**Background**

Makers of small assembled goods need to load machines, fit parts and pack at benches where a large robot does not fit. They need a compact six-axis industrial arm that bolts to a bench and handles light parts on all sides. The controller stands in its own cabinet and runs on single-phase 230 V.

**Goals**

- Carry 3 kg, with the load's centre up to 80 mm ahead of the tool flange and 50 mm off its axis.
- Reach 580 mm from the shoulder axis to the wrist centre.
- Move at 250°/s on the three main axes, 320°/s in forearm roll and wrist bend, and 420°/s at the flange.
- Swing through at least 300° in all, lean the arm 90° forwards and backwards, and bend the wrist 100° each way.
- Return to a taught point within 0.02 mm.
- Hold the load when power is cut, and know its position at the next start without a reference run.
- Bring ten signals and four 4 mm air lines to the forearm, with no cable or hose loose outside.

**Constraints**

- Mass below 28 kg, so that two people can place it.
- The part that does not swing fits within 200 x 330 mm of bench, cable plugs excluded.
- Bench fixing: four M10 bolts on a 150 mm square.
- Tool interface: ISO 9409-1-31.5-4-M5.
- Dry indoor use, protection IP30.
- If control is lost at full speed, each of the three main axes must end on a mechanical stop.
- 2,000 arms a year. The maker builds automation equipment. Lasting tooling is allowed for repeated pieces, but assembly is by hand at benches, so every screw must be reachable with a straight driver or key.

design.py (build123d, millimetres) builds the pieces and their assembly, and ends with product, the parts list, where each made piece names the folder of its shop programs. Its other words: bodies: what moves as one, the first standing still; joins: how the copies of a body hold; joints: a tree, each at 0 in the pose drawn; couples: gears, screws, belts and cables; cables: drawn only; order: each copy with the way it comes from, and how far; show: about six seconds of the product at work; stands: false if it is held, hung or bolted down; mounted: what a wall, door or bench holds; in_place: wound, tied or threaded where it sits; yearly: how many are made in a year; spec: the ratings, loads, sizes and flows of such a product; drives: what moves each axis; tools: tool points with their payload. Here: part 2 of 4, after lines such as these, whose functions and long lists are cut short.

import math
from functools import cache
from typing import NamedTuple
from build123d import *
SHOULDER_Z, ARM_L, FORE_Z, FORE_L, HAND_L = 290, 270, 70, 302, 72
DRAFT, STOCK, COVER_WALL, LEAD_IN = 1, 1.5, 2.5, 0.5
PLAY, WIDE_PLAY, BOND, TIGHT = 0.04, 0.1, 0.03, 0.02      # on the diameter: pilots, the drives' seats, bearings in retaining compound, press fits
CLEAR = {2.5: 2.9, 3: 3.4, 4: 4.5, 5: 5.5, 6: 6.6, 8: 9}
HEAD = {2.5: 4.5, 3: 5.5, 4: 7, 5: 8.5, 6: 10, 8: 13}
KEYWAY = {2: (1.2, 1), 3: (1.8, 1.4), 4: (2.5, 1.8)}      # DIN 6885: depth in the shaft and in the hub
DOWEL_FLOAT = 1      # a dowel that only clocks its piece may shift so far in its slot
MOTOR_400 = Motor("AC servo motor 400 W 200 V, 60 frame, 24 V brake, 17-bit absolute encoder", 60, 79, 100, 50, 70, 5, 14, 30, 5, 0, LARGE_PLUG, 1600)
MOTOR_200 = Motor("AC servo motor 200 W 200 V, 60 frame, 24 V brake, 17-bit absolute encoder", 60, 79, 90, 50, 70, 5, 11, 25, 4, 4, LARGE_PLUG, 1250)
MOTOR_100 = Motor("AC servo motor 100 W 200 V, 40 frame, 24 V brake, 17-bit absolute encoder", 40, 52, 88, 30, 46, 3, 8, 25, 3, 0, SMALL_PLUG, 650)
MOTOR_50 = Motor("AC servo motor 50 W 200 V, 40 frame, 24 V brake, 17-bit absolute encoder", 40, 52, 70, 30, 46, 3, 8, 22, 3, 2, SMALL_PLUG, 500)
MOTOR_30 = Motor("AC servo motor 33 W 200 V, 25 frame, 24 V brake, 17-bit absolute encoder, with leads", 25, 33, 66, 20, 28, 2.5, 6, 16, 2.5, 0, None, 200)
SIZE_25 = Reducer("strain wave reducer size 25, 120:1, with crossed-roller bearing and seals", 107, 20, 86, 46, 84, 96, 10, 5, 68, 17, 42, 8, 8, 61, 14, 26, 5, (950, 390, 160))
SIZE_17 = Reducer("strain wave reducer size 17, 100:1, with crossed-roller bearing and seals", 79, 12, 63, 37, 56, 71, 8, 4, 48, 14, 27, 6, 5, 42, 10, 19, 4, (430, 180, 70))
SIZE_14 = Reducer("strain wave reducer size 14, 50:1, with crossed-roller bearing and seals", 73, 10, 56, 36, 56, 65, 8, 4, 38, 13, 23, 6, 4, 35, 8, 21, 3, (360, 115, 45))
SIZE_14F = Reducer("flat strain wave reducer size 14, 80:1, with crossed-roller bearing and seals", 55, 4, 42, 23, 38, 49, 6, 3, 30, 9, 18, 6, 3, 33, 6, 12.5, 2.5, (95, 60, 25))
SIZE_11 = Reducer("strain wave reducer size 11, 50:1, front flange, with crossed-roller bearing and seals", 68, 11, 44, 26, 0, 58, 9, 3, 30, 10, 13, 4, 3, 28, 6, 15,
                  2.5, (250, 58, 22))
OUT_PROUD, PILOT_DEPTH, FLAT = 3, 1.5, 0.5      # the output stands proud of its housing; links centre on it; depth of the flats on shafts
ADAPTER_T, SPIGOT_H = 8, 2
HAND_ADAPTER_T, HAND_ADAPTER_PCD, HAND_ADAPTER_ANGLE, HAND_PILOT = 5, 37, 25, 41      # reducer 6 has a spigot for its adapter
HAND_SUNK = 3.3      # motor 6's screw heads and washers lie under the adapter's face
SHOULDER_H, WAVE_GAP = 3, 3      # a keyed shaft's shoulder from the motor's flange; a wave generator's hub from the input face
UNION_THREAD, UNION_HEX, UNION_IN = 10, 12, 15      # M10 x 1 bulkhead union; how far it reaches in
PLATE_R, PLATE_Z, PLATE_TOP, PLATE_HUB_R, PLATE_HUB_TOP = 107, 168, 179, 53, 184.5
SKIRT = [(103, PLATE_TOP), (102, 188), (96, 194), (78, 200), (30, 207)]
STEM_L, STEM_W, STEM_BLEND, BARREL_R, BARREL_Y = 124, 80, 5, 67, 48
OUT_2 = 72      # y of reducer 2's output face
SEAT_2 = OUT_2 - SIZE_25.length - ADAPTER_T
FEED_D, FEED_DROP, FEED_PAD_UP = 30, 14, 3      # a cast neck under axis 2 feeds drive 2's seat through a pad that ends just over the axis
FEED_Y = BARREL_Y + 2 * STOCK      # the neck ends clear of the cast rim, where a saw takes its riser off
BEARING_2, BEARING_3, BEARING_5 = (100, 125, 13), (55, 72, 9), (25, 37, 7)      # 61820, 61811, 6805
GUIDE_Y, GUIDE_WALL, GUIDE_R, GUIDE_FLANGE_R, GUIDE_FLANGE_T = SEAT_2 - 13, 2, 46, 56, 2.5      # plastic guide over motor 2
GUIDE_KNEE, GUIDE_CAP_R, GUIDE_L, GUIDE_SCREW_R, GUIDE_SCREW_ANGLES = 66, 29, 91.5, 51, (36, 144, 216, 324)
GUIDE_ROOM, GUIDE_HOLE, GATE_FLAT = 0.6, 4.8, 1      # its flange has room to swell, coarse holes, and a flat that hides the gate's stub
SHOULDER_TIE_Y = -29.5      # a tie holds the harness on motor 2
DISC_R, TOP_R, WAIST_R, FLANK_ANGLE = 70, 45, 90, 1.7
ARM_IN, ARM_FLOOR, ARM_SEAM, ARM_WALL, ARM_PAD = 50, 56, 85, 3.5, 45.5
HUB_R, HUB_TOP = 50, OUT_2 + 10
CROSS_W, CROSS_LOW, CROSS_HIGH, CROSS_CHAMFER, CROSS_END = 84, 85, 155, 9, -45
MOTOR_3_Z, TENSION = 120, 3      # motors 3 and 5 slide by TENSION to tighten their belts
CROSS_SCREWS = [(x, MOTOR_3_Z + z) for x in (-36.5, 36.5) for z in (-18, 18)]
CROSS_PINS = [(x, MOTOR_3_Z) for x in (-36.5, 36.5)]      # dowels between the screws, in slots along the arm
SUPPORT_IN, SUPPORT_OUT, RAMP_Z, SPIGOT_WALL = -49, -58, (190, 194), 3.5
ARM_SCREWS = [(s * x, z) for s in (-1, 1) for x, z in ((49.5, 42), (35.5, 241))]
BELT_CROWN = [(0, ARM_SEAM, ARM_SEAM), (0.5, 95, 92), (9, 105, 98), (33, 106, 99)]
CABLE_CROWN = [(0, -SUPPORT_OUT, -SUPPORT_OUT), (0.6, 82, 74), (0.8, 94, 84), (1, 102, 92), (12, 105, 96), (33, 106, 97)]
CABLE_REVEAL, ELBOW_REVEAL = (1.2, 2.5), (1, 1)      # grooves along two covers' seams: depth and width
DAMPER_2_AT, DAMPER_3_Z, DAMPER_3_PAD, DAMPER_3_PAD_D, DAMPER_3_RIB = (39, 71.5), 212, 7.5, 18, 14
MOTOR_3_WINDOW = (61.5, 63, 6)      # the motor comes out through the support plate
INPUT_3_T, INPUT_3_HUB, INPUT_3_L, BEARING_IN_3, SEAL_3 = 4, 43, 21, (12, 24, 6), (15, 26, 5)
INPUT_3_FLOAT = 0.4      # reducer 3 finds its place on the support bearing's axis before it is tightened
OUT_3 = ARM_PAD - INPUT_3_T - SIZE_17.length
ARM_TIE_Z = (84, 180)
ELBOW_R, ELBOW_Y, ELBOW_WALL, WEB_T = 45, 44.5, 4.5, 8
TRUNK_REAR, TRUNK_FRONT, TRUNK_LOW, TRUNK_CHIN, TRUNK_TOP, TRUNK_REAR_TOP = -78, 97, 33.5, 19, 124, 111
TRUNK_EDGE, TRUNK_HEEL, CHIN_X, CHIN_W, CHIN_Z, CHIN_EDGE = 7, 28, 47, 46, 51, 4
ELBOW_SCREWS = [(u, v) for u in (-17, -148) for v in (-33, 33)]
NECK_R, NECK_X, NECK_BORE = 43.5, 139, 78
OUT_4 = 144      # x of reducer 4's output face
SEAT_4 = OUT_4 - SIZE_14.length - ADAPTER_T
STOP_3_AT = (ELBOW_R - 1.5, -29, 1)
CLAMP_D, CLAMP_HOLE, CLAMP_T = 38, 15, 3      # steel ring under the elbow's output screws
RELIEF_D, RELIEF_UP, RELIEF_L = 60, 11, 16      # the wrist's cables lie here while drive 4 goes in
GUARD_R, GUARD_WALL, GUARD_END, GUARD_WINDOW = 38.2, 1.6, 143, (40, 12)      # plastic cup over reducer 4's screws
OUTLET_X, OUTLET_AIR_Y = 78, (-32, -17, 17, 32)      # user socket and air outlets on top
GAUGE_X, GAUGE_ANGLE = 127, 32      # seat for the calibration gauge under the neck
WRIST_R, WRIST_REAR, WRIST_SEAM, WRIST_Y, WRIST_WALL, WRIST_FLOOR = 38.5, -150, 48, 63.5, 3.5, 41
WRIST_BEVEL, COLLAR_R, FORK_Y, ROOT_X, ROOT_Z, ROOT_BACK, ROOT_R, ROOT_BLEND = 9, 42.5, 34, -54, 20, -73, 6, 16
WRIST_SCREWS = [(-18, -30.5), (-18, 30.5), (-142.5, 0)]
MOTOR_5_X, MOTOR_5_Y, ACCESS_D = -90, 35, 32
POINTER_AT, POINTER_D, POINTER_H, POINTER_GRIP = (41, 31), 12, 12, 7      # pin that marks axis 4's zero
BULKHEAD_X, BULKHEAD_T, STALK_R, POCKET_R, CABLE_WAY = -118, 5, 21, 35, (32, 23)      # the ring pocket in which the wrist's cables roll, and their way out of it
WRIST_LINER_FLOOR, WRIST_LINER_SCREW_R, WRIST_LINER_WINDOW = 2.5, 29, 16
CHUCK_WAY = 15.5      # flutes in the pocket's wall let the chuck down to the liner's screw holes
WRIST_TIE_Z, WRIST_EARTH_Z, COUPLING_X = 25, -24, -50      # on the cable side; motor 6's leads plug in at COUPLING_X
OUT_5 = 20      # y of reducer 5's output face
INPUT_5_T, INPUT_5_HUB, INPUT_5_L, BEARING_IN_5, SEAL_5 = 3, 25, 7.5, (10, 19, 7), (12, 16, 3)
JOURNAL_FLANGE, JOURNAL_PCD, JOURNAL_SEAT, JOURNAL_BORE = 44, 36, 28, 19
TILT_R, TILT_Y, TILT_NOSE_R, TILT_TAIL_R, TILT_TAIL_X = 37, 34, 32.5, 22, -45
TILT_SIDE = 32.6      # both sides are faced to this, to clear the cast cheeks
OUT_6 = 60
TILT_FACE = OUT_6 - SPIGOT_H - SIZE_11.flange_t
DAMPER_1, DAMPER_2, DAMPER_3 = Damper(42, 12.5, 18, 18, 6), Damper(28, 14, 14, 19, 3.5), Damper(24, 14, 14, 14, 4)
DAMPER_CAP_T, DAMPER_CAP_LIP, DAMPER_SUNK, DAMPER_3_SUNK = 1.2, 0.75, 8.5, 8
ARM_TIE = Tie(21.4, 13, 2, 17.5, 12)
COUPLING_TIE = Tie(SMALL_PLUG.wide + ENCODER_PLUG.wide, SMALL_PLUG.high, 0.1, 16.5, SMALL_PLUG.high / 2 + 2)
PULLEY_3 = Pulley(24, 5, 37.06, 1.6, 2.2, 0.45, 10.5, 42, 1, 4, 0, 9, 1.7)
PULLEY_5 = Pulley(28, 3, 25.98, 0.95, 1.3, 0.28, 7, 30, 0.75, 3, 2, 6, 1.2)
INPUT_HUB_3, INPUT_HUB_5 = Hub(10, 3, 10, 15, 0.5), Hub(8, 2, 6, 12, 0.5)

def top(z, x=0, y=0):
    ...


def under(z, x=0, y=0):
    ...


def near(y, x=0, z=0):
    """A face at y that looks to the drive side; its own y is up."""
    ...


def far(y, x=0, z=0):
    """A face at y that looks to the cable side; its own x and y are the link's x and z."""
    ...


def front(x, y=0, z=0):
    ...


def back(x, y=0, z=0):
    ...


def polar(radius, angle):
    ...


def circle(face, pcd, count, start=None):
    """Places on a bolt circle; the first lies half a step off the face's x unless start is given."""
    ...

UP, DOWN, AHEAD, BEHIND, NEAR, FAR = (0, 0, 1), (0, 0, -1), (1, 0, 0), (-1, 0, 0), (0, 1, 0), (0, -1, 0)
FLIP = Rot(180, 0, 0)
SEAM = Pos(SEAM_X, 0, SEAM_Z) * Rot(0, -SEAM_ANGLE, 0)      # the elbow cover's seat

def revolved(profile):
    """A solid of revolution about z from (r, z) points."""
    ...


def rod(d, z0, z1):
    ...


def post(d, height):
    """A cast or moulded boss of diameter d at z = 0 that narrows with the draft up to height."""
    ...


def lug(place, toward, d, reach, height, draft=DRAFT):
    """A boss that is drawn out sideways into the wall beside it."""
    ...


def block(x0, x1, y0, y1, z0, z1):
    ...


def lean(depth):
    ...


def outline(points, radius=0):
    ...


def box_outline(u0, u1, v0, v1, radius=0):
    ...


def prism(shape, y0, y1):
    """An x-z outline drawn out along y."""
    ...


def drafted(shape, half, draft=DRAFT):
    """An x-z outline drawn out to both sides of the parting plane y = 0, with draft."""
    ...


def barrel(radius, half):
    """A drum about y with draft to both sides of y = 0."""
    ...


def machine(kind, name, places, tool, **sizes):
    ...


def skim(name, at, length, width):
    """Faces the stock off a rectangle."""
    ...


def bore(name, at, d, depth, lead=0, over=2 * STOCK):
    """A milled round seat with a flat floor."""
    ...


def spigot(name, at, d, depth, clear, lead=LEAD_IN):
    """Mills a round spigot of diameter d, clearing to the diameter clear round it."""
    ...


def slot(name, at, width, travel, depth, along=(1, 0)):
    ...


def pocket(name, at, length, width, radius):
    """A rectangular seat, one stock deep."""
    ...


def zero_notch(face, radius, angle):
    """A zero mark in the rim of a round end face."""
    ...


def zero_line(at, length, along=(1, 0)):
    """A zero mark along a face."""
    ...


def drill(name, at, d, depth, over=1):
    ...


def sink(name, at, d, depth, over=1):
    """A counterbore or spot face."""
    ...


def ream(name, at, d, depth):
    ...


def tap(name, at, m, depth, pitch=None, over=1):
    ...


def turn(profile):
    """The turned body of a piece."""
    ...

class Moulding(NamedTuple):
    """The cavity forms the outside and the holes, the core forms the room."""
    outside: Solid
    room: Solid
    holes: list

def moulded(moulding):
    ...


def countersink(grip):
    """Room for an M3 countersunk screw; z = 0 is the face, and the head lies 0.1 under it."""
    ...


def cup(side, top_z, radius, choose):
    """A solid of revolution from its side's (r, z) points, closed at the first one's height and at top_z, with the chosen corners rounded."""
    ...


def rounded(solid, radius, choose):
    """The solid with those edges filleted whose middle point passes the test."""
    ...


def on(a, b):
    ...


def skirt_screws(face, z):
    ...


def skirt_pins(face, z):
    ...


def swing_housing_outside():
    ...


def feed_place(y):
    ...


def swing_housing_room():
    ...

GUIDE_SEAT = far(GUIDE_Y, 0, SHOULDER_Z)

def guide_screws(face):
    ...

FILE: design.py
@cache
def make_swing_housing():
    drive, cable = near(SEAT_2, 0, SHOULDER_Z), far(-BARREL_Y, 0, SHOULDER_Z)
    with BuildPart() as part:
        add(swing_housing_outside())
        add(swing_housing_room(), mode=Mode.SUBTRACT)
        bore("rough off the riser's neck", feed_place(SEAT_2 + STOCK), FEED_D + 4, 0, over=FEED_Y - SEAT_2)
        bore("rough out the feed pad", near(GUIDE_Y - 2 * STOCK, 0, SHOULDER_Z), SIZE_25.recess - 2 * STOCK, 0, over=SEAT_2 - GUIDE_Y + 4 * STOCK)
        bore("drive side end", near(BARREL_Y, 0, SHOULDER_Z), 2 * BARREL_R + 4, 0)
        bore("drive 2 seat", drive, SIZE_25.flange + 3, 0)
        bore("lead-in for drive 2", drive, SIZE_25.recess + 0.4, LEAD_IN + 0.2, LEAD_IN)
        tap("drive 2 screws", circle(drive, SIZE_25.pcd, SIZE_25.holes), SIZE_25.screw, SEAT_2 - GUIDE_Y + STOCK + 2)
        bore("cable side end", cable, 2 * BARREL_R + 4, 0)
        bore("support bearing", cable, BEARING_2[1] + BOND, BEARING_2[2], LEAD_IN)
        bore("guide seat", GUIDE_SEAT * Pos(0, 0, STOCK), 2 * (GUIDE_FLANGE_R + GUIDE_ROOM), STOCK)
        bore("drive 2 pilot, in line with the bearing", GUIDE_SEAT, SIZE_25.recess, SEAT_2 - GUIDE_Y + 1)
        tap("guide screws", guide_screws(drive), 4, SEAT_2 - GUIDE_Y + STOCK + 1.5)
        zero_notch(cable, BARREL_R - lean(BARREL_Y), 180)
        bore("sole", under(PLATE_TOP), 2 * SKIRT[0][0] + 4, 0)
        tap("plate screws", skirt_screws(under, PLATE_TOP), 5, 9.3)
        placing, clocking = skirt_pins(under, PLATE_TOP)
        toward = (clocking.inverse() * placing).position.normalized()
        ream("dowel", placing, 4, 7)
        slot("second dowel", clocking, 4 + BOND, DOWEL_FLOAT, 7, (toward.X, toward.Y))
    return part.part


@cache
def shoulder_guide_moulding():
    """Stands still with motor 2: it keeps the harness off the turning spigot and the encoder; z = 0 lies on its seat, the harness is at -y."""
    w, knee = GUIDE_WALL, GUIDE_R - lean(GUIDE_KNEE) / 2

    def shell(inset):
        side = [(GUIDE_R - inset, 0), (knee - inset, GUIDE_KNEE - 0.3 * inset), (GUIDE_CAP_R - 0.55 * inset, GUIDE_L - inset)]
        return cup(side, GUIDE_L - inset, 6 - inset, lambda v: v.X > 1 and v.Y > 1)

    def way(low, high, z0, z1):
        return prism(outline([(-low / 2, z0), (low / 2, z0), (high / 2, z1), (-high / 2, z1)]), -GUIDE_FLANGE_R - 1, -13)

    flange = rod(2 * GUIDE_FLANGE_R, 0, GUIDE_FLANGE_T) - block(-GUIDE_R, GUIDE_R, GUIDE_FLANGE_R - GATE_FLAT, 2 * GUIDE_R, -1, GUIDE_L)
    outside = shell(0).fuse(flange)
    room = shell(w).fuse(outside & way(36, 34, -1, GUIDE_Y - SHOULDER_TIE_Y + 3.5))
    return Moulding(outside, room, [way(26.5, 27.5, GUIDE_KNEE - 2, GUIDE_L + 1) - room, *[p * rod(GUIDE_HOLE, 0, w + 1) for p in guide_screws(top(0))]])


@cache
def make_shoulder_guide():
    return moulded(shoulder_guide_moulding())


# ================================================================ lower arm
def keyhole(inset):
    """Side outline of the lower arm, moved in by inset: shoulder disc, waist, flanks, elbow round."""
    out = Vector(polar(1, FLANK_ANGLE))
    reach = ARM_L * out.Y + TOP_R + WAIST_R
    centre = out * reach + Vector(-out.Y, out.X) * math.sqrt((DISC_R + WAIST_R) ** 2 - reach ** 2)
    toward = centre.normalized()
    a, b, c = toward * (DISC_R - inset), centre - out * (WAIST_R + inset), Vector(0, ARM_L) + out * (TOP_R - inset)
    waist = centre - (toward + out).normalized() * (WAIST_R + inset)
    a2, waist2, b2, c2 = (Vector(-p.X, p.Y) for p in (a, waist, b, c))
    arc, line = Edge.make_three_point_arc, Edge.make_line
    return Face(Wire([arc(a2, (0, inset - DISC_R), a), arc(a, waist, b), line(b, c), arc(c, (0, ARM_L + TOP_R - inset), c2), line(c2, b2), arc(b2, waist2, a2)]))


def keyhole_slab(inset, y0, y1):
    """The outline at y0, narrowing with the draft toward y1."""
    return (far(y0) if y1 < y0 else near(y0)) * Solid.extrude_taper(keyhole(inset), (0, 0, abs(y1 - y0)), DRAFT)


def cross_section(grow=0):
    x, low, high = CROSS_W / 2 + grow, CROSS_LOW - grow, CROSS_HIGH + grow
    return outline([(CROSS_CHAMFER - x, low), (x - CROSS_CHAMFER, low), (x, low + CROSS_CHAMFER), (x, high - CROSS_CHAMFER),
                    (x - CROSS_CHAMFER, high), (CROSS_CHAMFER - x, high), (-x, high - CROSS_CHAMFER), (-x, low + CROSS_CHAMFER)], 4 + grow)


def arm_screws(face, y):
    return [face(y, x, z) for x, z in ARM_SCREWS]


@cache
def lower_arm_outside():
    rim, span = ARM_SEAM + STOCK, ARM_IN - CROSS_END + STOCK
    side = rounded(keyhole_slab(0, rim, ARM_IN), 2.5, lambda p: on(p.Y, ARM_IN))
    tray = rounded(keyhole_slab(ARM_WALL, rim + 1, ARM_FLOOR + 0.5), 1.5, lambda p: on(p.Y, ARM_FLOOR + 0.5))
    with BuildPart() as part:
        add(side)
        add(tray, mode=Mode.SUBTRACT)
        add(far(ARM_IN + 1) * Solid.extrude_taper(cross_section(lean(span)), (0, 0, span + 1), DRAFT))
        add(far(ARM_IN + 1, 0, ARM_L) * post(2 * TOP_R - 8, ARM_IN + 1 - ARM_PAD + STOCK))
        add(near(ARM_FLOOR) * post(2 * HUB_R + 2, HUB_TOP + STOCK - ARM_FLOOR))
        add(near(ARM_FLOOR) * Solid.make_cone(HUB_R + 9, HUB_R, 5))
        add([p * post(12, rim - ARM_FLOOR) if p.position.Z < DISC_R else lug(p, (p.position.X, 0, 0), 12, 9, rim - ARM_FLOOR) for p in arm_screws(near, ARM_FLOOR)])
        for z in (75, 165, 205):      # ribs under the belt
            add(near(ARM_FLOOR, 0, z) * Solid.extrude_taper(box_outline(-TOP_R, TOP_R, -2.5, 2.5), (0, 0, 6), 3 * DRAFT))
        add(far(0) * revolved([(0, -ARM_IN + 1), (SIZE_25.nose / 2 + 3, -ARM_IN + 1), (SIZE_25.nose / 2 + 2, STOCK + PILOT_DEPTH - OUT_2),
                               (0, STOCK + PILOT_DEPTH - OUT_2)]), mode=Mode.SUBTRACT)
    return part.part


@cache
def lower_arm_room():
    half = MOTOR_200.frame / 2
    with BuildPart() as part:
        add(prism(box_outline(-half - 1, half + 1, MOTOR_3_Z - half - 2, MOTOR_3_Z + half + 2, 4), CROSS_END - 20, ARM_IN - STOCK))
    return part.part


def motor_3_screws(y):
    return circle(near(y, 0, MOTOR_3_Z), MOTOR_200.pcd, 4)


@cache
def make_lower_arm():
    shoulder, elbow = far(ARM_IN), far(ARM_PAD, 0, ARM_L)
    with BuildPart() as part:
        add(lower_arm_outside())
        add(lower_arm_room(), mode=Mode.SUBTRACT)
        skim("cover seat", near(ARM_SEAM, 0, (ARM_L + TOP_R - DISC_R) / 2), 2 * DISC_R + 4, ARM_L + TOP_R + DISC_R + 4)
        bore("hub face", near(HUB_TOP), 2 * HUB_R + 4, 0)
        bore("motor 3 screw face", near(ARM_FLOOR, 0, MOTOR_3_Z), 80 + TENSION, 0, over=7)
        bore("reducer 3 screw face", near(ARM_FLOOR, 0, ARM_L), 80, 0)
        bore("rough out motor 3's pilot", near(ARM_FLOOR, 0, MOTOR_3_Z), MOTOR_200.pilot - 4, 9)
        slot("motor 3 pilot", near(ARM_FLOOR, 0, MOTOR_3_Z), MOTOR_200.pilot + 0.2, TENSION, 9, (0, 1))
        slot("motor 3 screws", motor_3_screws(ARM_FLOOR), CLEAR[5], TENSION, 9, (0, 1))
        drill("reducer 3 screws", circle(near(ARM_FLOOR, 0, ARM_L), SIZE_17.pcd, SIZE_17.holes), CLEAR[4], 13)
        drill("output screws", circle(near(HUB_TOP), SIZE_25.out_pcd, SIZE_25.out_holes), CLEAR[8], 14)
        tap("cover screws", arm_screws(near, ARM_SEAM), 3, 9)
        skim("end of the cross-piece", far(CROSS_END, 0, MOTOR_3_Z), CROSS_W + 4, CROSS_HIGH - CROSS_LOW + 4)
        pocket("motor 3 seat", far(ARM_IN, 0, MOTOR_3_Z), MOTOR_200.frame + 2, MOTOR_200.frame + 1 + TENSION, 8)
        bore("room for the screw heads", shoulder, SIZE_25.flange + 3, 3)
        bore("room for the reducer", far(OUT_2 - PILOT_DEPTH), SIZE_25.nose + 3, 0)
        bore("pilot on the output", far(OUT_2 - PILOT_DEPTH), SIZE_25.out + PLAY, PILOT_DEPTH, LEAD_IN)
        bore("reducer 3 seat", elbow, 2 * TOP_R - 4, 0)
        bore("input housing", elbow, INPUT_3_HUB + INPUT_3_FLOAT, ARM_FLOOR - ARM_PAD + 1, LEAD_IN)
        tap("support screws", [far(CROSS_END, x, z) for x, z in CROSS_SCREWS], 5, 14)
        ream("dowels", [far(CROSS_END, x, z) for x, z in CROSS_PINS], 4 - TIGHT, 6)
    return part.part


def dampers_2(face=near, y=SUPPORT_IN - 0.5):
    return [face(y, s * DAMPER_2_AT[0], DAMPER_2_AT[1]) for s in (-1, 1)]


DAMPER_3_SEAT = near(DAMPER_3_PAD - ARM_PAD, 0, DAMPER_3_Z)
ARM_TIE_SEATS = [far(SUPPORT_OUT, -ARM_TIE.reach, z) for z in ARM_TIE_Z]
SPIGOT_2_END, SPIGOT_3_END = BEARING_2[2] - BARREL_Y, BEARING_3[2] - ELBOW_Y


@cache
def support_casting():
    low, (wide, high, corner) = SUPPORT_OUT - STOCK, MOTOR_3_WINDOW
    ramp = front(-DISC_R - 5) * Solid.extrude(outline([(SUPPORT_IN, -DISC_R - 5), (SUPPORT_IN, RAMP_Z[0]), (-ARM_PAD, RAMP_Z[1]), (-ARM_PAD, 2 * ARM_L), (0, 2 * ARM_L),
                                                       (0, -DISC_R - 5)]), (0, 0, 2 * DISC_R + 10))
    with BuildPart() as part:
        add(keyhole_slab(0, low, -ARM_PAD + 1))
        add(ramp, mode=Mode.SUBTRACT)
        add(near(SUPPORT_IN - 1) * Solid.extrude_taper(cross_section(1.5), (0, 0, CROSS_END + STOCK - SUPPORT_IN + 1), 3 * DRAFT))
        add(lug(near(-ARM_PAD - 1, 0, DAMPER_3_Z), AHEAD, DAMPER_3_PAD_D, DAMPER_3_RIB, DAMPER_3_PAD + 1 + STOCK, 2 * DRAFT))
        for z, bearing, end in ((0, BEARING_2, SPIGOT_2_END), (ARM_L, BEARING_3, SPIGOT_3_END)):      # hollow spigots
            add(near(low, 0, z) * post(bearing[0] + 2 * STOCK + 1, end + STOCK - low))
            add(near(low - 1, 0, z) * Solid.make_cone(bearing[0] / 2 - 6, bearing[0] / 2 - 5.5, end - low + 4), mode=Mode.SUBTRACT)
        add(near(low - 1, 0, MOTOR_3_Z) * Solid.extrude_taper(box_outline(-wide / 2, wide / 2, -high / 2, high / 2, corner), (0, 0, 20), -2 * DRAFT), mode=Mode.SUBTRACT)
    return part.part


@cache
def make_support_plate():
    outside = far(SUPPORT_OUT, 0, (ARM_L + TOP_R - DISC_R) / 2)
    with BuildPart() as part:
        add(support_casting())
        skim("cover seat", outside, 2 * DISC_R + 4, ARM_L + TOP_R + DISC_R + 4)
        for z, bearing, end in ((0, BEARING_2, SPIGOT_2_END), (ARM_L, BEARING_3, SPIGOT_3_END)):
            bore("way for the harness", far(SUPPORT_OUT, 0, z), bearing[0] - 2 * SPIGOT_WALL, end - SUPPORT_OUT + STOCK + 0.5, 2)
        drill("support screws", [far(SUPPORT_OUT, x, z) for x, z in CROSS_SCREWS], CLEAR[5], 16)
        tap("cover screws", arm_screws(far, SUPPORT_OUT), 3, 6.5)
        tap("tie screws", ARM_TIE_SEATS, 3, 5.5)
        drill("damper screws", [*dampers_2(far, SUPPORT_OUT), far(SUPPORT_OUT, 0, DAMPER_3_Z)], CLEAR[8], 23)
        sink("elbow damper screw's head", far(SUPPORT_OUT, 0, DAMPER_3_Z), HEAD[8] + 1, DAMPER_3_SUNK)
        skim("seat of the cross-piece", near(CROSS_END, 0, MOTOR_3_Z), CROSS_W + 8, CROSS_HIGH - CROSS_LOW + 8)
        for z, bearing, end, root in ((0, BEARING_2, SPIGOT_2_END, SUPPORT_IN), (ARM_L, BEARING_3, SPIGOT_3_END, -ARM_PAD)):
            bore("end of the spigot", near(end, 0, z), bearing[0] + 8, 0)
            spigot("bearing spigot", near(end, 0, z), bearing[0] - PLAY, end - root + 0.2, bearing[0] + 17)
        for seat in dampers_2():
            bore("damper seat", seat, DAMPER_2.d + 1, 0, over=6)
            bore("damper socket", seat, DAMPER_2.spigot, DAMPER_2.socket, LEAD_IN)
        bore("elbow damper seat", DAMPER_3_SEAT, 2 * DAMPER_3_RIB + 8, 0)
        bore("elbow damper socket", DAMPER_3_SEAT, DAMPER_3.spigot, DAMPER_3.socket, LEAD_IN)
        slot("dowels", [near(CROSS_END, x, z) for x, z in CROSS_PINS], 4 + BOND, DOWEL_FLOAT, 7, (0, 1))
        zero_notch(near(SUPPORT_IN), DISC_R, 0)
        zero_notch(near(-ARM_PAD, 0, ARM_L), TOP_R, 0)
    return part.part


def crown(controls, side, wall=0):
    """An arm cover's outer body, or with wall the room inside it, which runs 1 past the seam."""
    curve, sections = Edge.make_bezier(*controls), []
    for k in range(11):
        spot, way = curve @ (k / 10), curve % (k / 10)
        slope = math.atan2(way.X, way.Y)
        drop = wall * math.sin(slope) if k else bool(wall)
        tilt = math.degrees(math.atan((spot.Y - spot.Z) / ARM_L))
        sections.append(Pos(0, side * (spot.Y - drop), 0) * Rot(side * tilt, 0, 0) * far(0) * keyhole(spot.X + wall * math.cos(slope)).outer_wire())
    return Solid.make_loft(sections)


COVER_GRIP = 3


def cover_bosses(places, height, across):
    """Screw bosses that stand on a cover's seat, grow toward its shell and have a rib to the wall that lies across from the middle."""
    ribs = [lug(p, Vector(across) * p.position.dot(Vector(across)), 1.5, 15, height, -DRAFT / 2) for p in places]
    return [p * Solid.make_cone(5, 5 + lean(height), height) for p in places] + ribs


def cover_holes(places, height):
    return [p * revolved([(0, -2), (1.7, -2), (1.7, COVER_GRIP), (3.1, COVER_GRIP), (3.1 + lean(height), height), (0, height)]) for p in places]


@cache
def belt_cover_moulding():
    seats = arm_screws(near, ARM_SEAM)
    return Moulding(crown(BELT_CROWN, 1), crown(BELT_CROWN, 1, COVER_WALL).cut(*cover_bosses(seats, 25, (1, 0, 0))), cover_holes(seats, 25))


@cache
def cable_cover_moulding():
    seats = arm_screws(far, SUPPORT_OUT)
    deep, rim = CABLE_REVEAL[0], SUPPORT_OUT - CABLE_REVEAL[1]
    reveal = block(-100, 100, SUPPORT_OUT + 1, rim, -100, 400) - keyhole_slab(deep, rim, SUPPORT_OUT + 1)
    return Moulding(crown(CABLE_CROWN, -1) - reveal, crown(CABLE_CROWN, -1, COVER_WALL).cut(*cover_bosses(seats, 50, (1, 0, 0))), cover_holes(seats, 50))


@cache
def make_belt_cover():
    return moulded(belt_cover_moulding())


@cache
def make_cable_cover():
    return moulded(cable_cover_moulding())


# ================================================================ elbow
def trunk_outline(inset=0):
    rear, fore = TRUNK_REAR + inset, TRUNK_FRONT - inset
    shape = outline([(rear, TRUNK_LOW + inset), (0, TRUNK_LOW + inset), (20, TRUNK_CHIN + inset), (fore, TRUNK_CHIN + inset), (fore, TRUNK_TOP - inset), (rear, TRUNK_REAR_TOP - inset)])
    shape = shape.fillet_2d(TRUNK_EDGE + 2 - inset, [shape.vertices().sort_by_distance((fore, TRUNK_TOP, 0))[0]])
    return shape.fillet_2d(TRUNK_HEEL - inset, [shape.vertices().sort_by_distance((rear, TRUNK_TOP, 0))[0]])


def chin_cutters(inset=0):
    """Scoops that bevel the lower front edges of the trunk and run out toward the barrel."""
    a, b = Vector(0, CHIN_W / 2, TRUNK_CHIN), Vector(0, ELBOW_Y, CHIN_Z)
    along = (b - a).normalized()
    out = Vector(0, along.Z, -along.Y)
    shape = box_outline(CHIN_X - inset, TRUNK_FRONT + 40, -inset, 40, 14 + inset)
    one = Solid.extrude(Plane(a - along * 30, (1, 0, 0), Vector(1, 0, 0).cross(out)) * shape, along * 100)
    return [one, one.mirror(Plane.XZ)]


def neck(inset=0):
    """From the trunk's oval to the round collar at axis 4."""
    rows = [(TRUNK_FRONT - 10, NECK_R, TRUNK_CHIN + 2, TRUNK_TOP - 1), (TRUNK_FRONT + 6, NECK_R, TRUNK_CHIN + 2.5, TRUNK_TOP - 3),
            (NECK_X - 8, NECK_R, FORE_Z - NECK_R - 0.1, FORE_Z + NECK_R + 1.2),
            (NECK_X + STOCK + 1, NECK_R, FORE_Z - NECK_R, FORE_Z + NECK_R + 0.1)]
    return Solid.make_loft([Wire([Edge.make_ellipse((high - low) / 2 - inset, half - inset, Plane((x, 0, (low + high) / 2), (0, 0, 1), (1, 0, 0)))]) for x, half, low, high in rows])


@cache
def elbow_outside():
    trunk = drafted(trunk_outline(), ELBOW_Y)
    trunk = rounded(trunk, TRUNK_EDGE, lambda p: on(abs(p.Y), ELBOW_Y) and p.Z > TRUNK_LOW + 5)
    with BuildPart() as part:
        add(rounded(trunk.cut(*chin_cutters()).solid(), CHIN_EDGE, lambda p: CHIN_X - 1 < p.X < TRUNK_FRONT - 8 and abs(p.Y) > 1 and p.Z < CHIN_Z + 2 and (on(abs(p.Y),
                ELBOW_Y) or p.Z < TRUNK_CHIN + 1)))
        add(neck())
        add(barrel(ELBOW_R, ELBOW_Y + STOCK))
        add(drafted(outline([(-41, TRUNK_LOW + 2), (-20, TRUNK_LOW + 2), (-20, 22), (-36, 22)]), ELBOW_Y - 1))      # gusset behind the barrel, where the die would end in a knife edge
        add(near(OUT_3 + PILOT_DEPTH + STOCK) * revolved([(0, 0), (SIZE_17.nose / 2 + 2, 0), (SIZE_17.flange / 2 - 2, 8), (SIZE_17.flange / 2 - 1, 45), (0, 45)]), mode=Mode.SUBTRACT)
    return part.part


def elbow_screws():
    return [SEAM * Pos(u, v) for u, v in ELBOW_SCREWS]

@cache
def elbow_room():
    half, web = ELBOW_Y - ELBOW_WALL, OUT_3 - WEB_T - STOCK
    shoulder = BEARING_3[1] / 2 - 3
    trunk = prism(trunk_outline(ELBOW_WALL + 0.5), -half, half).cut(*chin_cutters(ELBOW_WALL))
    trunk = trunk.cut(block(SEAT_4 - 11, 200, -60, 60, 0, 200), block(TRUNK_REAR - 5, TRUNK_REAR + 12, -60, 60, 0, 200),
                      near(0) * rod(2 * ELBOW_R, web, 60), far(0) * rod(2 * ELBOW_R, 22, 60), *[p * rod(10, -14, 5) for p in elbow_screws()],
                      block(-70, -20, -60, -18, 0, TRUNK_LOW + 9),      # where damper 3 is struck
                      *[p * block(-4.5, 4.5, 0, math.copysign(12, v), -13, 5) for p, (u, v) in zip(elbow_screws(), ELBOW_SCREWS)])
    with BuildPart() as part:
        add(trunk)
        add(far(0) * revolved([(0, -web), (ELBOW_R - ELBOW_WALL - 3, -web), (ELBOW_R - ELBOW_WALL, 3 - web), (ELBOW_R - ELBOW_WALL, 18), (shoulder, 22),
                               (shoulder, ELBOW_Y + 2), (shoulder - 2, ELBOW_Y + 20), (0, ELBOW_Y + 20)]))
        add(block(-28, 28, -22.5, web - 1, 10, ELBOW_R + 5))
        add(neck(ELBOW_WALL - 0.3) & block(SEAT_4 + STOCK, NECK_X - 4, -60, 60, 0, 200))
        add(front(0, 0, FORE_Z) * revolved([(0, SEAT_4 - 15), (MOTOR_100.corners / 2 + 0.5, SEAT_4 - 15), (MOTOR_100.corners / 2 + 0.5, SEAT_4 + 3),
                                            (NECK_BORE / 2 - 1, SEAT_4 + 3), (NECK_BORE / 2 - 1, NECK_X + STOCK),
                                            (NECK_R + 1, NECK_X + STOCK), (NECK_R + 1, NECK_X + 18), (0, NECK_X + 18)]))
        add(front(SEAT_4 - 15) * Solid.extrude(box_outline(-12, 12, FORE_Z + 38, FORE_Z + 47, 4), (0, 0, 20)))      # way for the wrist's cables
        add(drafted(outline([tuple((SEAM * Pos(u, 0, w)).position)[::2] for u, w in ((0, 0), (0, 20), (-90, 90), (-185, 70), (-185, 0))]), ELBOW_Y + 5, 0.01))
    return part.part


STOP_3 = front(*STOP_3_AT)
OUTLET_Z = TRUNK_TOP - 2.5


def output_pins(face):
    """Two dowels between reducer 3's output screws. The pilot centres the elbow, so they stand in radial slots."""
    return circle(face, SIZE_17.out_pcd, 2, 0)


@cache
def make_elbow_housing():
    drive, cable, seat = near(ELBOW_Y), far(-ELBOW_Y), front(SEAT_4, 0, FORE_Z)
    y, z = polar(NECK_R, GAUGE_ANGLE - 90)
    gauge = Plane((GAUGE_X, y, FORE_Z + z), (1, 0, 0), (0, y, z)).location
    with BuildPart() as part:
        add(elbow_outside())
        add(elbow_room(), mode=Mode.SUBTRACT)
        bore("drive side end", drive, 2 * ELBOW_R + 4, 0)
        bore("room for reducer 3", drive, SIZE_17.flange + 2, 23, LEAD_IN)
        bore("web face", near(OUT_3 + PILOT_DEPTH), SIZE_17.nose + 3, 0)
        bore("pilot on the output", near(OUT_3 + PILOT_DEPTH), SIZE_17.out + PLAY, PILOT_DEPTH, LEAD_IN)
        drill("output screws", circle(near(OUT_3), SIZE_17.out_pcd, SIZE_17.out_holes), CLEAR[5], WEB_T + 3)
        slot("output dowels", output_pins(near(OUT_3)), 4 + BOND, DOWEL_FLOAT, 6)
        bore("cable side end", cable, 2 * ELBOW_R + 4, 0)
        bore("support bearing", cable, BEARING_3[1] + BOND, BEARING_3[2], LEAD_IN)
        bore("screw face", far(OUT_3 - WEB_T), CLAMP_D + 2, 0)
        zero_notch(cable, ELBOW_R - lean(ELBOW_Y), 180)
        bore("end of the neck", front(NECK_X, 0, FORE_Z), 2 * NECK_R + 6, 0)
        bore("neck", front(NECK_X, 0, FORE_Z), NECK_BORE, NECK_X - SEAT_4, LEAD_IN)
        bore("relief for the cables", front(NECK_X, 0, FORE_Z + RELIEF_UP), RELIEF_D, RELIEF_L)
        zero_notch(front(NECK_X, 0, FORE_Z), NECK_R, 180)
        bore("drive 4 pilot", seat, SIZE_14.recess, SPIGOT_H + 1, LEAD_IN)
        tap("drive 4 screws", circle(seat, SIZE_14.pcd, SIZE_14.holes), SIZE_14.screw, 13)
        sink("user socket seat", top(OUTLET_Z, OUTLET_X), 17, 0, over=4)
        tap("user socket", top(OUTLET_Z, OUTLET_X), 12, 8, pitch=1)
        sink("air outlet seats", [top(OUTLET_Z, OUTLET_X, y) for y in OUTLET_AIR_Y], UNION_HEX + 2.5, 0, over=4)
        tap("air outlets", [top(OUTLET_Z, OUTLET_X, y) for y in OUTLET_AIR_Y], UNION_THREAD, 8, pitch=1)
        tap("cover screws", elbow_screws(), 3, 8.5)
        sink("stop seat", STOP_3, HEAD[8] + 0.5, 0, over=3)
        tap("stop screw", STOP_3, 8, 13.5)
        sink("gauge seat", gauge, 11, 1.5, over=2)
    return part.part


@cache
def elbow_cover_moulding():
    """Drawn on its seat, which is z = 0."""
    def shell(wall):
        body = SEAM.inverse() * prism(trunk_outline(wall + 0.5), -60, 60)
        rim = box_outline(-250, -0.5 - wall, wall - ELBOW_Y, ELBOW_Y - wall)
        body = (body & (Pos(0, 0, -bool(wall)) * Solid.extrude_taper(rim, (0, 0, 120), DRAFT))).solid()
        return rounded(body, TRUNK_EDGE - wall, lambda p: abs(p.Y) > 30 and p.Z > 12)
    seats = [Pos(u, v) for u, v in ELBOW_SCREWS]
    lip = (shell(ELBOW_REVEAL[0]) & block(-250, 10, -60, 60, ELBOW_REVEAL[1], 5)).faces().sort_by(Axis.Z)[0]
    reveal = block(-250, 10, -60, 60, -1, ELBOW_REVEAL[1]) - Solid.extrude(lip, (0, 0, -5))
    return Moulding(shell(0) - reveal, shell(COVER_WALL).cut(*cover_bosses(seats, 70, (0, 1, 0))), cover_holes(seats, 70))


@cache
def make_elbow_cover():
    return moulded(elbow_cover_moulding())


@cache
def make_clamp_ring():
    """Spreads the pull of reducer 3's output screws over the cast web."""
    with BuildPart() as part:
        with BuildSketch():
            Circle(CLAMP_D / 2)
            Circle(CLAMP_HOLE / 2, mode=Mode.SUBTRACT)
            with Locations(circle(top(0), SIZE_17.out_pcd, SIZE_17.out_holes)):
                Circle(CLEAR[5] / 2, mode=Mode.SUBTRACT)
        extrude(amount=CLAMP_T)
    return part.part


GUARD_SEAT = OUT_4 - SIZE_14.length + SIZE_14.flange_t      # the face of reducer 4's flange
GUARD_FLOOR = SIZE_14.screw + 0.3


def guard_screws(face):
    """The reducer's two jacking holes."""
    return circle(face, SIZE_14.pcd, 2, 0)


@cache
def roll_guard_moulding():
    """Covers reducer 4's screw heads and the gap at the collar; z = 0 lies on the reducer's flange, the cables come in at +y."""
    w, h, (wide, high) = GUARD_WALL, GUARD_END - GUARD_SEAT, GUARD_WINDOW
    floor, r = GUARD_FLOOR + w, GUARD_R - lean(h) / 2
    outside = revolved([(0, GUARD_FLOOR), (r, GUARD_FLOOR), (GUARD_R, h), (0, h)]).fuse(*[p * FLIP * post(7.4, floor) for p in guard_screws(top(floor))])
    room = revolved([(0, GUARD_FLOOR), (SIZE_14.nose / 2 + 0.25, GUARD_FLOOR), (SIZE_14.nose / 2 + 0.25, floor), (r - w, floor), (GUARD_R - w, h), (0, h)])
    window = prism(outline([(-wide / 2 - 0.5, 0), (wide / 2 + 0.5, 0), (wide / 2, GUARD_FLOOR + high), (-wide / 2, GUARD_FLOOR + high)]), 0, 2 * r)
    return Moulding(outside, room.fuse(*[p * countersink(floor) for p in guard_screws(top(floor))]), [window - room - rod(2 * (r - w), 0, floor)])


@cache
def make_roll_guard():
    return moulded(roll_guard_moulding())


# ================================================================ wrist
def wrist_outline(inset=0, rear=None):
    r, x = WRIST_R - inset, WRIST_REAR + (inset if rear is None else rear)
    return Face(Wire([Edge.make_three_point_arc((0, -r), (r, 0), (0, r)), Edge.make_line((0, r), (x, r)), Edge.make_line((x, r), (x, -r)), Edge.make_line((x, -r), (0, -r))]))


def wrist_screws(face, y):
    return [face(y, x, z) for x, z in WRIST_SCREWS]


OUT_4_X = OUT_4 - FORE_L      # reducer 4's output face in the wrist's frame
COLLAR_X = NECK_X + 1 - FORE_L
WRIST_WEB, WRIST_TRAY = OUT_4_X + 12, WRIST_FLOOR + 0.5      # WRIST_TRAY: the trays' floors as cast


@cache
def wrist_outside():
    rim = WRIST_SEAM + STOCK
    with BuildPart() as part:
        add(drafted(wrist_outline(), rim))
        add(back(WRIST_REAR + 2) * Rot(0, 0, 90) * rod(2 * COLLAR_R, 0, WRIST_REAR + 2 - COLLAR_X + 3))
        for face, s in ((near, 1), (far, -1)):
            tray = wrist_outline(WRIST_WALL + 1, WRIST_WALL + 1.5)
            tray = tray.fillet_2d(4, tray.vertices().group_by(Axis.X)[0])
            tray = far(-rim - 1) * Solid.extrude_taper(tray, (0, 0, WRIST_TRAY - rim - 1), 2 * DRAFT)
            tray = tray.mirror(Plane.XZ) if s > 0 else tray
            add(tray.cut(*[p * post(10, 12) for p in wrist_screws(face, s * (WRIST_FLOOR - 1))], face(s * WRIST_FLOOR, *POINTER_BOSS) * post(26, 12)), mode=Mode.SUBTRACT)
        add(WRIST_EARTH * Pos(0, 0, -1) * post(9, 2))
    return part.part


POINTER_BOSS = (WRIST_REAR + 3, WRIST_R - 5)


BAY_X, WRIST_LINER_H = BULKHEAD_X + BULKHEAD_T, FORE_L + BULKHEAD_X - GUARD_END - 1
WRIST_TIE_SEAT = far(-WRIST_TRAY, BULKHEAD_X + BULKHEAD_T / 2, WRIST_TIE_Z)
WRIST_EARTH = far(-WRIST_TRAY - 0.5, BULKHEAD_X + BULKHEAD_T / 2, WRIST_EARTH_Z) * Rot(0, 0, 180)
COUPLING_SEAT = far(-WRIST_TRAY, COUPLING_X, -COUPLING_TIE.reach) * Rot(0, 0, 90)


def wrist_liner_screws(x):
    return circle(back(x), 2 * WRIST_LINER_SCREW_R, 2, 0)


@cache
def wrist_room():
    side = [(60, 55), (ROOT_BACK - 12, 55), (ROOT_BACK - 12, WRIST_R + 1), (ROOT_BACK + 2, WRIST_R - 1), (ROOT_X, ROOT_Z)]
    gap = outline([*side, *[(x, -z) for x, z in reversed(side)]])
    gap = gap.fillet_2d(12, [v for v in gap.vertices() if on(v.X, ROOT_X)])
    gap = gap.fillet_2d(ROOT_BLEND, [v for v in gap.vertices() if on(v.X, ROOT_BACK + 2)])
    gap = rounded(prism(gap, -FORK_Y, FORK_Y), ROOT_R, lambda p: on(abs(p.Y), FORK_Y) and p.X < 0 and abs(p.Z) < WRIST_R + 0.5)
    high, tray = WRIST_R - WRIST_WALL - 1, WRIST_FLOOR - 3
    bay = outline([(BAY_X, -high), (ROOT_BACK - 2, -high), (ROOT_X - 5, 2 - ROOT_Z), (ROOT_X - 5, ROOT_Z - 2), (ROOT_BACK - 2, high), (BAY_X, high)], 4)
    door = outline([(BAY_X, 3 - high), (ROOT_BACK - 2, 3 - high), (ROOT_X - 7, 4 - ROOT_Z), (ROOT_X - 7, ROOT_Z - 4), (ROOT_BACK - 2, high - 3), (BAY_X, high - 3)], 4)
    ring_pocket = front(WRIST_REAR + 11) * Solid.extrude(box_outline(0.5 - tray, tray - 0.5, -POCKET_R - 0.2, POCKET_R + 0.2, 12), (0, 0, BULKHEAD_X - WRIST_REAR - 11))
    with BuildPart() as part:
        add(gap)
        add(prism(bay, -tray, MOTOR_5_Y - STOCK))
        add(prism(door, -WRIST_SEAM - 15, 0))
        add(near(0, MOTOR_5_X) * rod(MOTOR_50.pilot - 4, 0, WRIST_SEAM + 12))
        add(near(0) * rod(SIZE_14F.nose - 4, 0, WRIST_SEAM + 12))
        add(far(0) * rod(JOURNAL_SEAT - 4, 0, WRIST_SEAM + 12))
        add(front(0) * rod(ACCESS_D - 4, ROOT_X - 10, 0))
        add(front(0) * rod(ACCESS_D + 1, WRIST_WEB + STOCK, BAY_X + 1))
        add(front(0) * revolved([(0, COLLAR_X - 20), (COLLAR_R + 4, COLLAR_X - 18), (COLLAR_R + 4, COLLAR_X - STOCK), (NECK_BORE / 2, COLLAR_X - STOCK),
                                 (NECK_BORE / 2, WRIST_REAR - 2.5), (POCKET_R, WRIST_REAR - 2.5), (POCKET_R, BULKHEAD_X),
                                 (STALK_R, BULKHEAD_X), (STALK_R, COLLAR_X), (0, COLLAR_X)]))
        add(ring_pocket - front(0) * rod(2 * STALK_R, WRIST_REAR, 0))
        add([p * rod(CHUCK_WAY, 0, BULKHEAD_X - COLLAR_X) for p in wrist_liner_screws(BULKHEAD_X)])
        add(front(BULKHEAD_X - 1) * Solid.extrude(box_outline(-CABLE_WAY[0] / 2, CABLE_WAY[0] / 2, CABLE_WAY[1], high, 3), (0, 0, BULKHEAD_T + 6)))
        add([p * rod(10, -10, 2) for p in (WRIST_TIE_SEAT, WRIST_EARTH)], mode=Mode.SUBTRACT)
    return part.part


def motor_5_screws(y):
    return circle(near(y, MOTOR_5_X), MOTOR_50.pcd, 4)


POINTER = back(WRIST_REAR + 1, *POINTER_AT)
SEAT_5 = OUT_5 + SIZE_14F.length - SIZE_14F.flange_t


@cache
def make_wrist_body():
    middle, length = (WRIST_REAR + WRIST_R) / 2, WRIST_R - WRIST_REAR + 4
    with BuildPart() as part:
        add(wrist_outside())
        add(wrist_room(), mode=Mode.SUBTRACT)
        skim("belt cover seat", near(WRIST_SEAM, middle), length, 2 * WRIST_R + 4)
        bore("reducer 5 seat", near(WRIST_TRAY), SIZE_14F.flange + PLAY, WRIST_TRAY - SEAT_5, LEAD_IN, over=8)
        bore("reducer 5 nose", near(SEAT_5), SIZE_14F.nose + 0.5, SEAT_5 - FORK_Y + 1)
        tap("reducer 5 screws", circle(near(SEAT_5), SIZE_14F.pcd, SIZE_14F.holes, 0), 3, 6.5)
        bore("motor 5 screw face", near(WRIST_FLOOR, MOTOR_5_X), 58, 0)
        slot("motor 5 pilot", near(WRIST_FLOOR, MOTOR_5_X), MOTOR_50.pilot + 0.2, TENSION, 9)
        slot("motor 5 screws", motor_5_screws(WRIST_FLOOR), CLEAR[3], TENSION, 8)
        tap("belt cover screws", wrist_screws(near, WRIST_SEAM), 3, 8.5)
        skim("cable cover seat", far(-WRIST_SEAM, middle), length, 2 * WRIST_R + 4)
        bore("journal seat", far(-WRIST_FLOOR), JOURNAL_FLANGE + 2, 0)
        bore("journal", far(-WRIST_FLOOR), JOURNAL_SEAT, WRIST_FLOOR - FORK_Y + 1, LEAD_IN)
        pocket("motor 5 seat", far(MOTOR_5_Y, MOTOR_5_X), MOTOR_50.frame + 2 + TENSION, MOTOR_50.frame + 2, 8)
        tap("journal screws", circle(far(-WRIST_FLOOR), JOURNAL_PCD, 4), 3, 8.5)
        tap("cable cover screws", wrist_screws(far, -WRIST_SEAM), 3, 8.5)
        sink("seat of the earth lug", WRIST_EARTH, 10, 0, over=2)
        tap("tie screws", [WRIST_TIE_SEAT, COUPLING_SEAT], 3, 5)
        tap("earth screw", WRIST_EARTH, 4, 8)
        bore("end of the collar", back(COLLAR_X), 2 * COLLAR_R + 4, 0)
        zero_notch(back(COLLAR_X), COLLAR_R, 0)
        bore("hub face", back(OUT_4_X - PILOT_DEPTH), SIZE_14.out + 10, 0)
        bore("pilot on the output", back(OUT_4_X - PILOT_DEPTH), SIZE_14.out + PLAY, PILOT_DEPTH, LEAD_IN)
        drill("output screws", circle(back(OUT_4_X), SIZE_14.out_pcd, SIZE_14.out_holes), CLEAR[4], 15)
        sink("pointer seat", POINTER, POINTER_D + 0.5, 0, over=2)
        tap("pointer screw", POINTER, 5, 10.3)
        tap("liner screws", wrist_liner_screws(BULKHEAD_X), 3, 6.5)
        zero_line(front(WRIST_R - lean(WRIST_FLOOR), -WRIST_FLOOR + 2), 8)
        bore("access for the driver", front(ROOT_X), ACCESS_D, 7)
        bore("screw face", front(WRIST_WEB), ACCESS_D - 0.5, 0)
    return part.part


@cache
def wrist_liner_moulding():
    """A greased cup in which axis 4's loops roll; z = 0 lies on the bulkhead, the cables leave at +y.

    There its floor and wall leave the whole of the cast way open, for the plugs of motors 5 and 6.
    """
    w, floor, h, half = GUARD_WALL, WRIST_LINER_FLOOR, WRIST_LINER_H, CABLE_WAY[0] / 2
    mouth, r, hole = h - 5, POCKET_R - 0.4, STALK_R + 0.6
    outside = revolved([(0, 0), (r - lean(mouth) / 2, 0), (r, mouth), (GUARD_R, h), (0, h)])
    room = revolved([(0, 0), (hole, 0), (hole, floor), (r - lean(mouth) / 2 - w, floor), (r - w, mouth + 0.4), (GUARD_R - 1.2 * w, h), (0, h)])
    window = prism(outline([(-half - 0.5, 0), (half + 0.5, 0), (half, WRIST_LINER_WINDOW), (-half, WRIST_LINER_WINDOW)]), CABLE_WAY[1], 2 * r)
    return Moulding(outside, room.fuse(*[p * countersink(floor) for p in circle(top(floor), 2 * WRIST_LINER_SCREW_R, 2, 0)]), [window - room])


@cache
def make_wrist_liner():
    return moulded(wrist_liner_moulding())


@cache
def wrist_cover_moulding():
    """The cover of the drive side; turned over, it is that of the cable side."""
    def shell(wall):
        edge, knee = lean(WRIST_SEAM), WRIST_Y - WRIST_BEVEL
        rows = [(WRIST_SEAM - bool(wall), edge + wall, edge + wall), (knee - 0.4 * wall, edge + 0.3 + wall, edge + 0.3 + wall),
                (WRIST_Y - wall, edge + WRIST_BEVEL - 1 + 0.4 * wall, edge + 0.7 + wall)]
        body = Solid.make_loft([far(y) * wrist_outline(inset, rear).outer_wire() for y, inset, rear in rows], ruled=True)
        return rounded(body, 5 - wall, lambda p: p.X > WRIST_REAR + 10 and (on(p.Y, rows[1][0]) or on(p.Y, rows[2][0])))
    seats = wrist_screws(near, WRIST_SEAM)
    return Moulding(shell(0), shell(COVER_WALL).cut(*cover_bosses(seats[:2], 20, (0, 0, 1)), *cover_bosses(seats[2:], 20, (1, 0, 0))), cover_holes(seats, 20))


@cache
def make_wrist_cover():
    return moulded(wrist_cover_moulding())


@cache
def tilt_outside():
    drum = far(0) * Rot(0, 0, 180) * rod(2 * TILT_R, -TILT_Y - 20, TILT_Y + 20)
    nose = front(0) * rod(2 * TILT_NOSE_R, 0, TILT_FACE + 3)
    body = drum.fuse(nose).solid()
    body = rounded(body, 7, lambda p: 10 < p.X < TILT_FACE and abs(p.Y) < TILT_Y and on(math.hypot(p.X, p.Z), TILT_R) and on(math.hypot(p.Y, p.Z), TILT_NOSE_R))
    tail = back(0) * revolved([(0, 0), (TILT_TAIL_R, 0), (TILT_TAIL_R, -TILT_TAIL_X - 1), (0, -TILT_TAIL_X + 0.5)])
    tail = rounded(tail, 6, lambda p: on(p.X, TILT_TAIL_X + 1))
    slope = lean(TILT_R + 5)
    sides = outline([(-TILT_Y - 0.3, 0), (slope - TILT_Y - 0.3, -TILT_R - 5), (TILT_Y + 0.3 - slope, -TILT_R - 5), (TILT_Y + 0.3, 0), (TILT_Y + 0.3 - slope, TILT_R + 5),
                     (slope - TILT_Y - 0.3, TILT_R + 5)])
    with BuildPart() as part:
        add([body, tail])
        add(front(-60) * Solid.extrude(sides, (0, 0, 130)), mode=Mode.INTERSECT)
    return part.part


TILT_WALL = OUT_5 - 6      # inner face of the wall that the output screws hold


@cache
def tilt_room():
    bed = OUT_6 - SIZE_11.length - HAND_ADAPTER_T - 4
    with BuildPart() as part:
        add(front(0) * revolved([(0, TILT_TAIL_X + 4), (TILT_TAIL_R - 6, TILT_TAIL_X + 4), (TILT_TAIL_R - 4, TILT_TAIL_X + 6), (TILT_TAIL_R - 4, bed + 1), (0, bed + 1)]))
        add(far(0) * revolved([(0, -TILT_WALL), (TILT_R - 8, -TILT_WALL), (TILT_R - 5, 3 - TILT_WALL), (TILT_R - 5, 19), (TILT_R - 8, 22), (BEARING_5[1] / 2 - 2.5, 22),
                               (BEARING_5[1] / 2 - 2.5, TILT_Y + 15), (0, TILT_Y + 16)]))
        add(block(-60, 60, TILT_WALL, 60, -60, 60), mode=Mode.SUBTRACT)
        add(near(OUT_5 + PILOT_DEPTH + STOCK) * rod(SIZE_14F.nose - 1, 0, 25))
        add(front(0) * revolved([(0, bed), (SIZE_11.nose / 2 - STOCK, bed), (SIZE_11.nose / 2 - STOCK, TILT_FACE + STOCK), (TILT_NOSE_R + 3, TILT_FACE + STOCK),
                                 (TILT_NOSE_R + 3, TILT_FACE + 18), (0, TILT_FACE + 19)]))
    return part.part


@cache
def make_tilt_housing():
    face = front(TILT_FACE)
    with BuildPart() as part:
        add(tilt_outside())
        add(tilt_room(), mode=Mode.SUBTRACT)
        bore("reducer 6 seat", face, 2 * TILT_NOSE_R + 6, 0)
        bore("drive 6", face, SIZE_11.nose + PLAY, TILT_FACE - (OUT_6 - SIZE_11.length - HAND_ADAPTER_T - 4), LEAD_IN)
        tap("reducer 6 screws", circle(face, SIZE_11.pcd, SIZE_11.holes, 7), 3, 7)
        skim("drive side", near(TILT_SIDE), 2 * TILT_FACE, 2 * TILT_R + 4)
        bore("room for reducer 5", near(TILT_SIDE), SIZE_14F.nose + 2, TILT_SIDE - OUT_5 - PILOT_DEPTH)
        bore("pilot on the output", near(OUT_5 + PILOT_DEPTH), SIZE_14F.out + PLAY, PILOT_DEPTH, LEAD_IN)
        drill("output screws", circle(near(OUT_5), SIZE_14F.out_pcd, SIZE_14F.out_holes), CLEAR[3], 7)
        skim("cable side", far(-TILT_SIDE), 2 * TILT_FACE, 2 * TILT_R + 4)
        bore("support bearing", far(-TILT_SIDE), BEARING_5[1] + BOND, BEARING_5[2], LEAD_IN)
        sink("output screw heads", circle(far(TILT_WALL), SIZE_14F.out_pcd, SIZE_14F.out_holes), 6, 3)
        zero_line(far(-TILT_SIDE, (TILT_R + TILT_FACE) / 2), TILT_FACE - TILT_R - 2)
    return part.part


# ================================================================ turned pieces
def adapter(motor, reducer):
    """Joins a motor to its reducer; z = 0 lies on the casting's seat. The rebate takes an O-ring."""
    r, pilot, seal, top_z = reducer.flange / 2, reducer.recess / 2 - PLAY / 2, motor.pilot / 2 + 2, ADAPTER_T + SPIGOT_H
    hole, face, seat = motor.pilot / 2 + PLAY / 2, -SPIGOT_H, reducer.recess / 2 - WIDE_PLAY / 2
    with BuildPart() as part:
        turn([(hole, face + 1.2), (seal, face + 1.2), (seal, face), (seat - 0.3, face), (seat, face + 0.3), (seat, 0), (r - 0.5, 0), (r, 0.5), (r, ADAPTER_T - 0.5),
              (r - 0.5, ADAPTER_T),
              (pilot, ADAPTER_T), (pilot, top_z - 0.3), (pilot - 0.3, top_z), (hole + 0.5, top_z), (hole, top_z - 0.5)])
        drill("reducer screws", circle(top(ADAPTER_T), reducer.pcd, reducer.holes), CLEAR[reducer.screw], ADAPTER_T + 0.5)
        drill("motor screws", circle(top(top_z), motor.pcd, 4), CLEAR[motor.screw], top_z - face + 0.5)
        sink("motor screw heads", circle(top(top_z), motor.pcd, 4), HEAD[motor.screw] + 1, motor.screw + 1)
    return part.part


@cache
def make_large_adapter():
    return adapter(MOTOR_400, SIZE_25)


@cache
def make_small_adapter():
    return adapter(MOTOR_100, SIZE_14)


def hand_adapter_screws(face):
    return circle(face, HAND_ADAPTER_PCD, 4, HAND_ADAPTER_ANGLE)


@cache
def make_hand_adapter():
    """Joins motor 6 to its reducer; its rim centres on the reducer's spigot."""
    r, hole, pilot, t = SIZE_11.nose / 2 - WIDE_PLAY, MOTOR_30.pilot / 2 + PLAY / 2, HAND_PILOT / 2 + TIGHT / 2, HAND_ADAPTER_T
    with BuildPart() as part:
        turn([(hole, 0.8), (hole + 1.3, 0.8), (hole + 1.3, 0), (r - 0.3, 0), (r, 0.3), (r, t + PILOT_DEPTH), (pilot + 0.3, t + PILOT_DEPTH), (pilot, t + PILOT_DEPTH - 0.3),
              (pilot, t), (hole, t)])
        drill("reducer screws", hand_adapter_screws(top(t)), CLEAR[2.5], t + 0.5, over=2)
        drill("motor screws", circle(top(t), MOTOR_30.pcd, 4), CLEAR[2.5], t + 0.5, over=2)
        sink("motor screw heads", circle(top(t), MOTOR_30.pcd, 4), 5.5, HAND_SUNK, over=2)
    return part.part


BEARINGS_3_Z = (SEAL_3[2] - SPIGOT_H, INPUT_3_L - BEARING_IN_3[2])      # where the input bearings begin, from the reducer's input face
BEARING_5_Z = INPUT_5_L - BEARING_IN_5[2]


@cache
def make_elbow_input_housing():
    """z = 0 lies on reducer 3. From the reducer's side: lip seal, bearing, shoulder, bearing."""
    r, hub, pilot = SIZE_17.flange / 2, INPUT_3_HUB / 2, SIZE_17.recess / 2 - PLAY / 2
    seat, seal, (first, second), end = BEARING_IN_3[1] / 2 + BOND / 2, SEAL_3[1] / 2, BEARINGS_3_Z, INPUT_3_L
    with BuildPart() as part:
        turn([(seal + 0.5, -SPIGOT_H), (pilot - 0.3, -SPIGOT_H), (pilot, 0.3 - SPIGOT_H), (pilot, 0), (r - 0.5, 0), (r, 0.5), (r, INPUT_3_T), (hub, INPUT_3_T),
              (hub, end - 1), (hub - 1, end), (seat + 0.3, end), (seat, end - 0.3), (seat, second), (seat - 2, second), (seat - 2, first + BEARING_IN_3[2]),
              (seat, first + BEARING_IN_3[2]), (seat, first + 0.3), (seat + 0.3, first), (seal, first), (seal, 0.5 - SPIGOT_H)])
        drill("reducer screws", circle(top(INPUT_3_T), SIZE_17.pcd, SIZE_17.holes), CLEAR[4], INPUT_3_T + 0.5)
    return part.part


@cache
def make_wrist_input_housing():
    """z = 0 lies on reducer 5, in whose recess it centres. From the reducer's side: lip seal, shoulder, double-row bearing."""
    r, hub, pilot, end = SIZE_14F.flange / 2, INPUT_5_HUB / 2, SIZE_14F.recess / 2 - PLAY / 2, INPUT_5_L
    seat, seal, low = BEARING_IN_5[1] / 2 + BOND / 2, SEAL_5[1] / 2, -SEAL_5[2]
    with BuildPart() as part:
        turn([(seal + 0.3, low), (seal + 3, low), (seal + 3, -SPIGOT_H), (pilot - 0.3, -SPIGOT_H), (pilot, 0.3 - SPIGOT_H), (pilot, 0), (r, 0), (r, INPUT_5_T - 0.5),
              (r - 0.5, INPUT_5_T), (hub, INPUT_5_T), (hub, end - 0.5), (hub - 0.5, end), (seat + 0.3, end), (seat, end - 0.3), (seat, BEARING_5_Z), (seal, BEARING_5_Z), (seal, low + 0.3)])
        drill("reducer screws", circle(top(INPUT_5_T), SIZE_14F.pcd, SIZE_14F.holes, 0), CLEAR[3], INPUT_5_T + 0.5)
    return part.part


def flat(name, d, z0, z1):
    """A flat on a shaft's +x side."""
    machine("flat", name, front(d / 2 - FLAT, 0, (z0 + z1) / 2), block(-d, d, (z0 - z1) / 2, (z1 - z0) / 2, 0, 2), length=2 * d, width=z1 - z0)


def hub_length(p, hub):
    """From a pulley's boss to the seat of its washer."""
    return hub.boss_h + 2 * p.flange_t + p.width - p.sunk


def key_place(hub, end):
    """On the +x side of a shaft whose end is at z = end; the key lies along its y."""
    return front(hub.bore / 2, 0, end - hub.key_l / 2)


END_GAP = 0.5      # a shaft ends so far short of its washer, which so clamps the pulley


def input_shaft(reducer, bearing, seal, p, hub, first, shoulder):
    """z = 0 is the reducer's input face. The seal runs on the collar, the bearings lie from first to the pulley's shoulder."""
    tip, a, b, c = reducer.length - reducer.seat, reducer.shaft / 2 - 0.01, bearing[0] / 2 - BOND / 2, hub.bore / 2 - BOND / 2
    collar, end = seal[0] / 2, shoulder + hub_length(p, hub) - END_GAP
    with BuildPart() as part:
        turn([(0, -tip), (a - 0.3, -tip), (a, 0.3 - tip), (a, -WAVE_GAP), (collar, -WAVE_GAP), (collar, first - 0.5), (collar - 0.3, first), (b, first), (b, shoulder - 0.3),
              (b - 0.3, shoulder), (c, shoulder), (c, end - 0.3), (c - 0.3, end), (0, end)])
        flat("flat for the wave generator", reducer.shaft, -tip - 1, -WAVE_GAP - 0.5)
        slot("keyway", key_place(hub, end) * Pos(0, hub.key / 2), hub.key, hub.key_l, KEYWAY[hub.key][0], (0, 1))
        tap("end screw", under(-tip), reducer.tip, 2.5 * reducer.tip)
        tap("pulley screw", top(end), p.screw, 2.5 * p.screw + 0.5)
    return part.part


@cache
def make_elbow_input_shaft():
    return input_shaft(SIZE_17, BEARING_IN_3, SEAL_3, PULLEY_3, INPUT_HUB_3, BEARINGS_3_Z[0], INPUT_3_L)


@cache
def make_wrist_input_shaft():
    return input_shaft(SIZE_14F, BEARING_IN_5, SEAL_5, PULLEY_5, INPUT_HUB_5, BEARING_5_Z, INPUT_5_L)


JOURNAL_T = 3
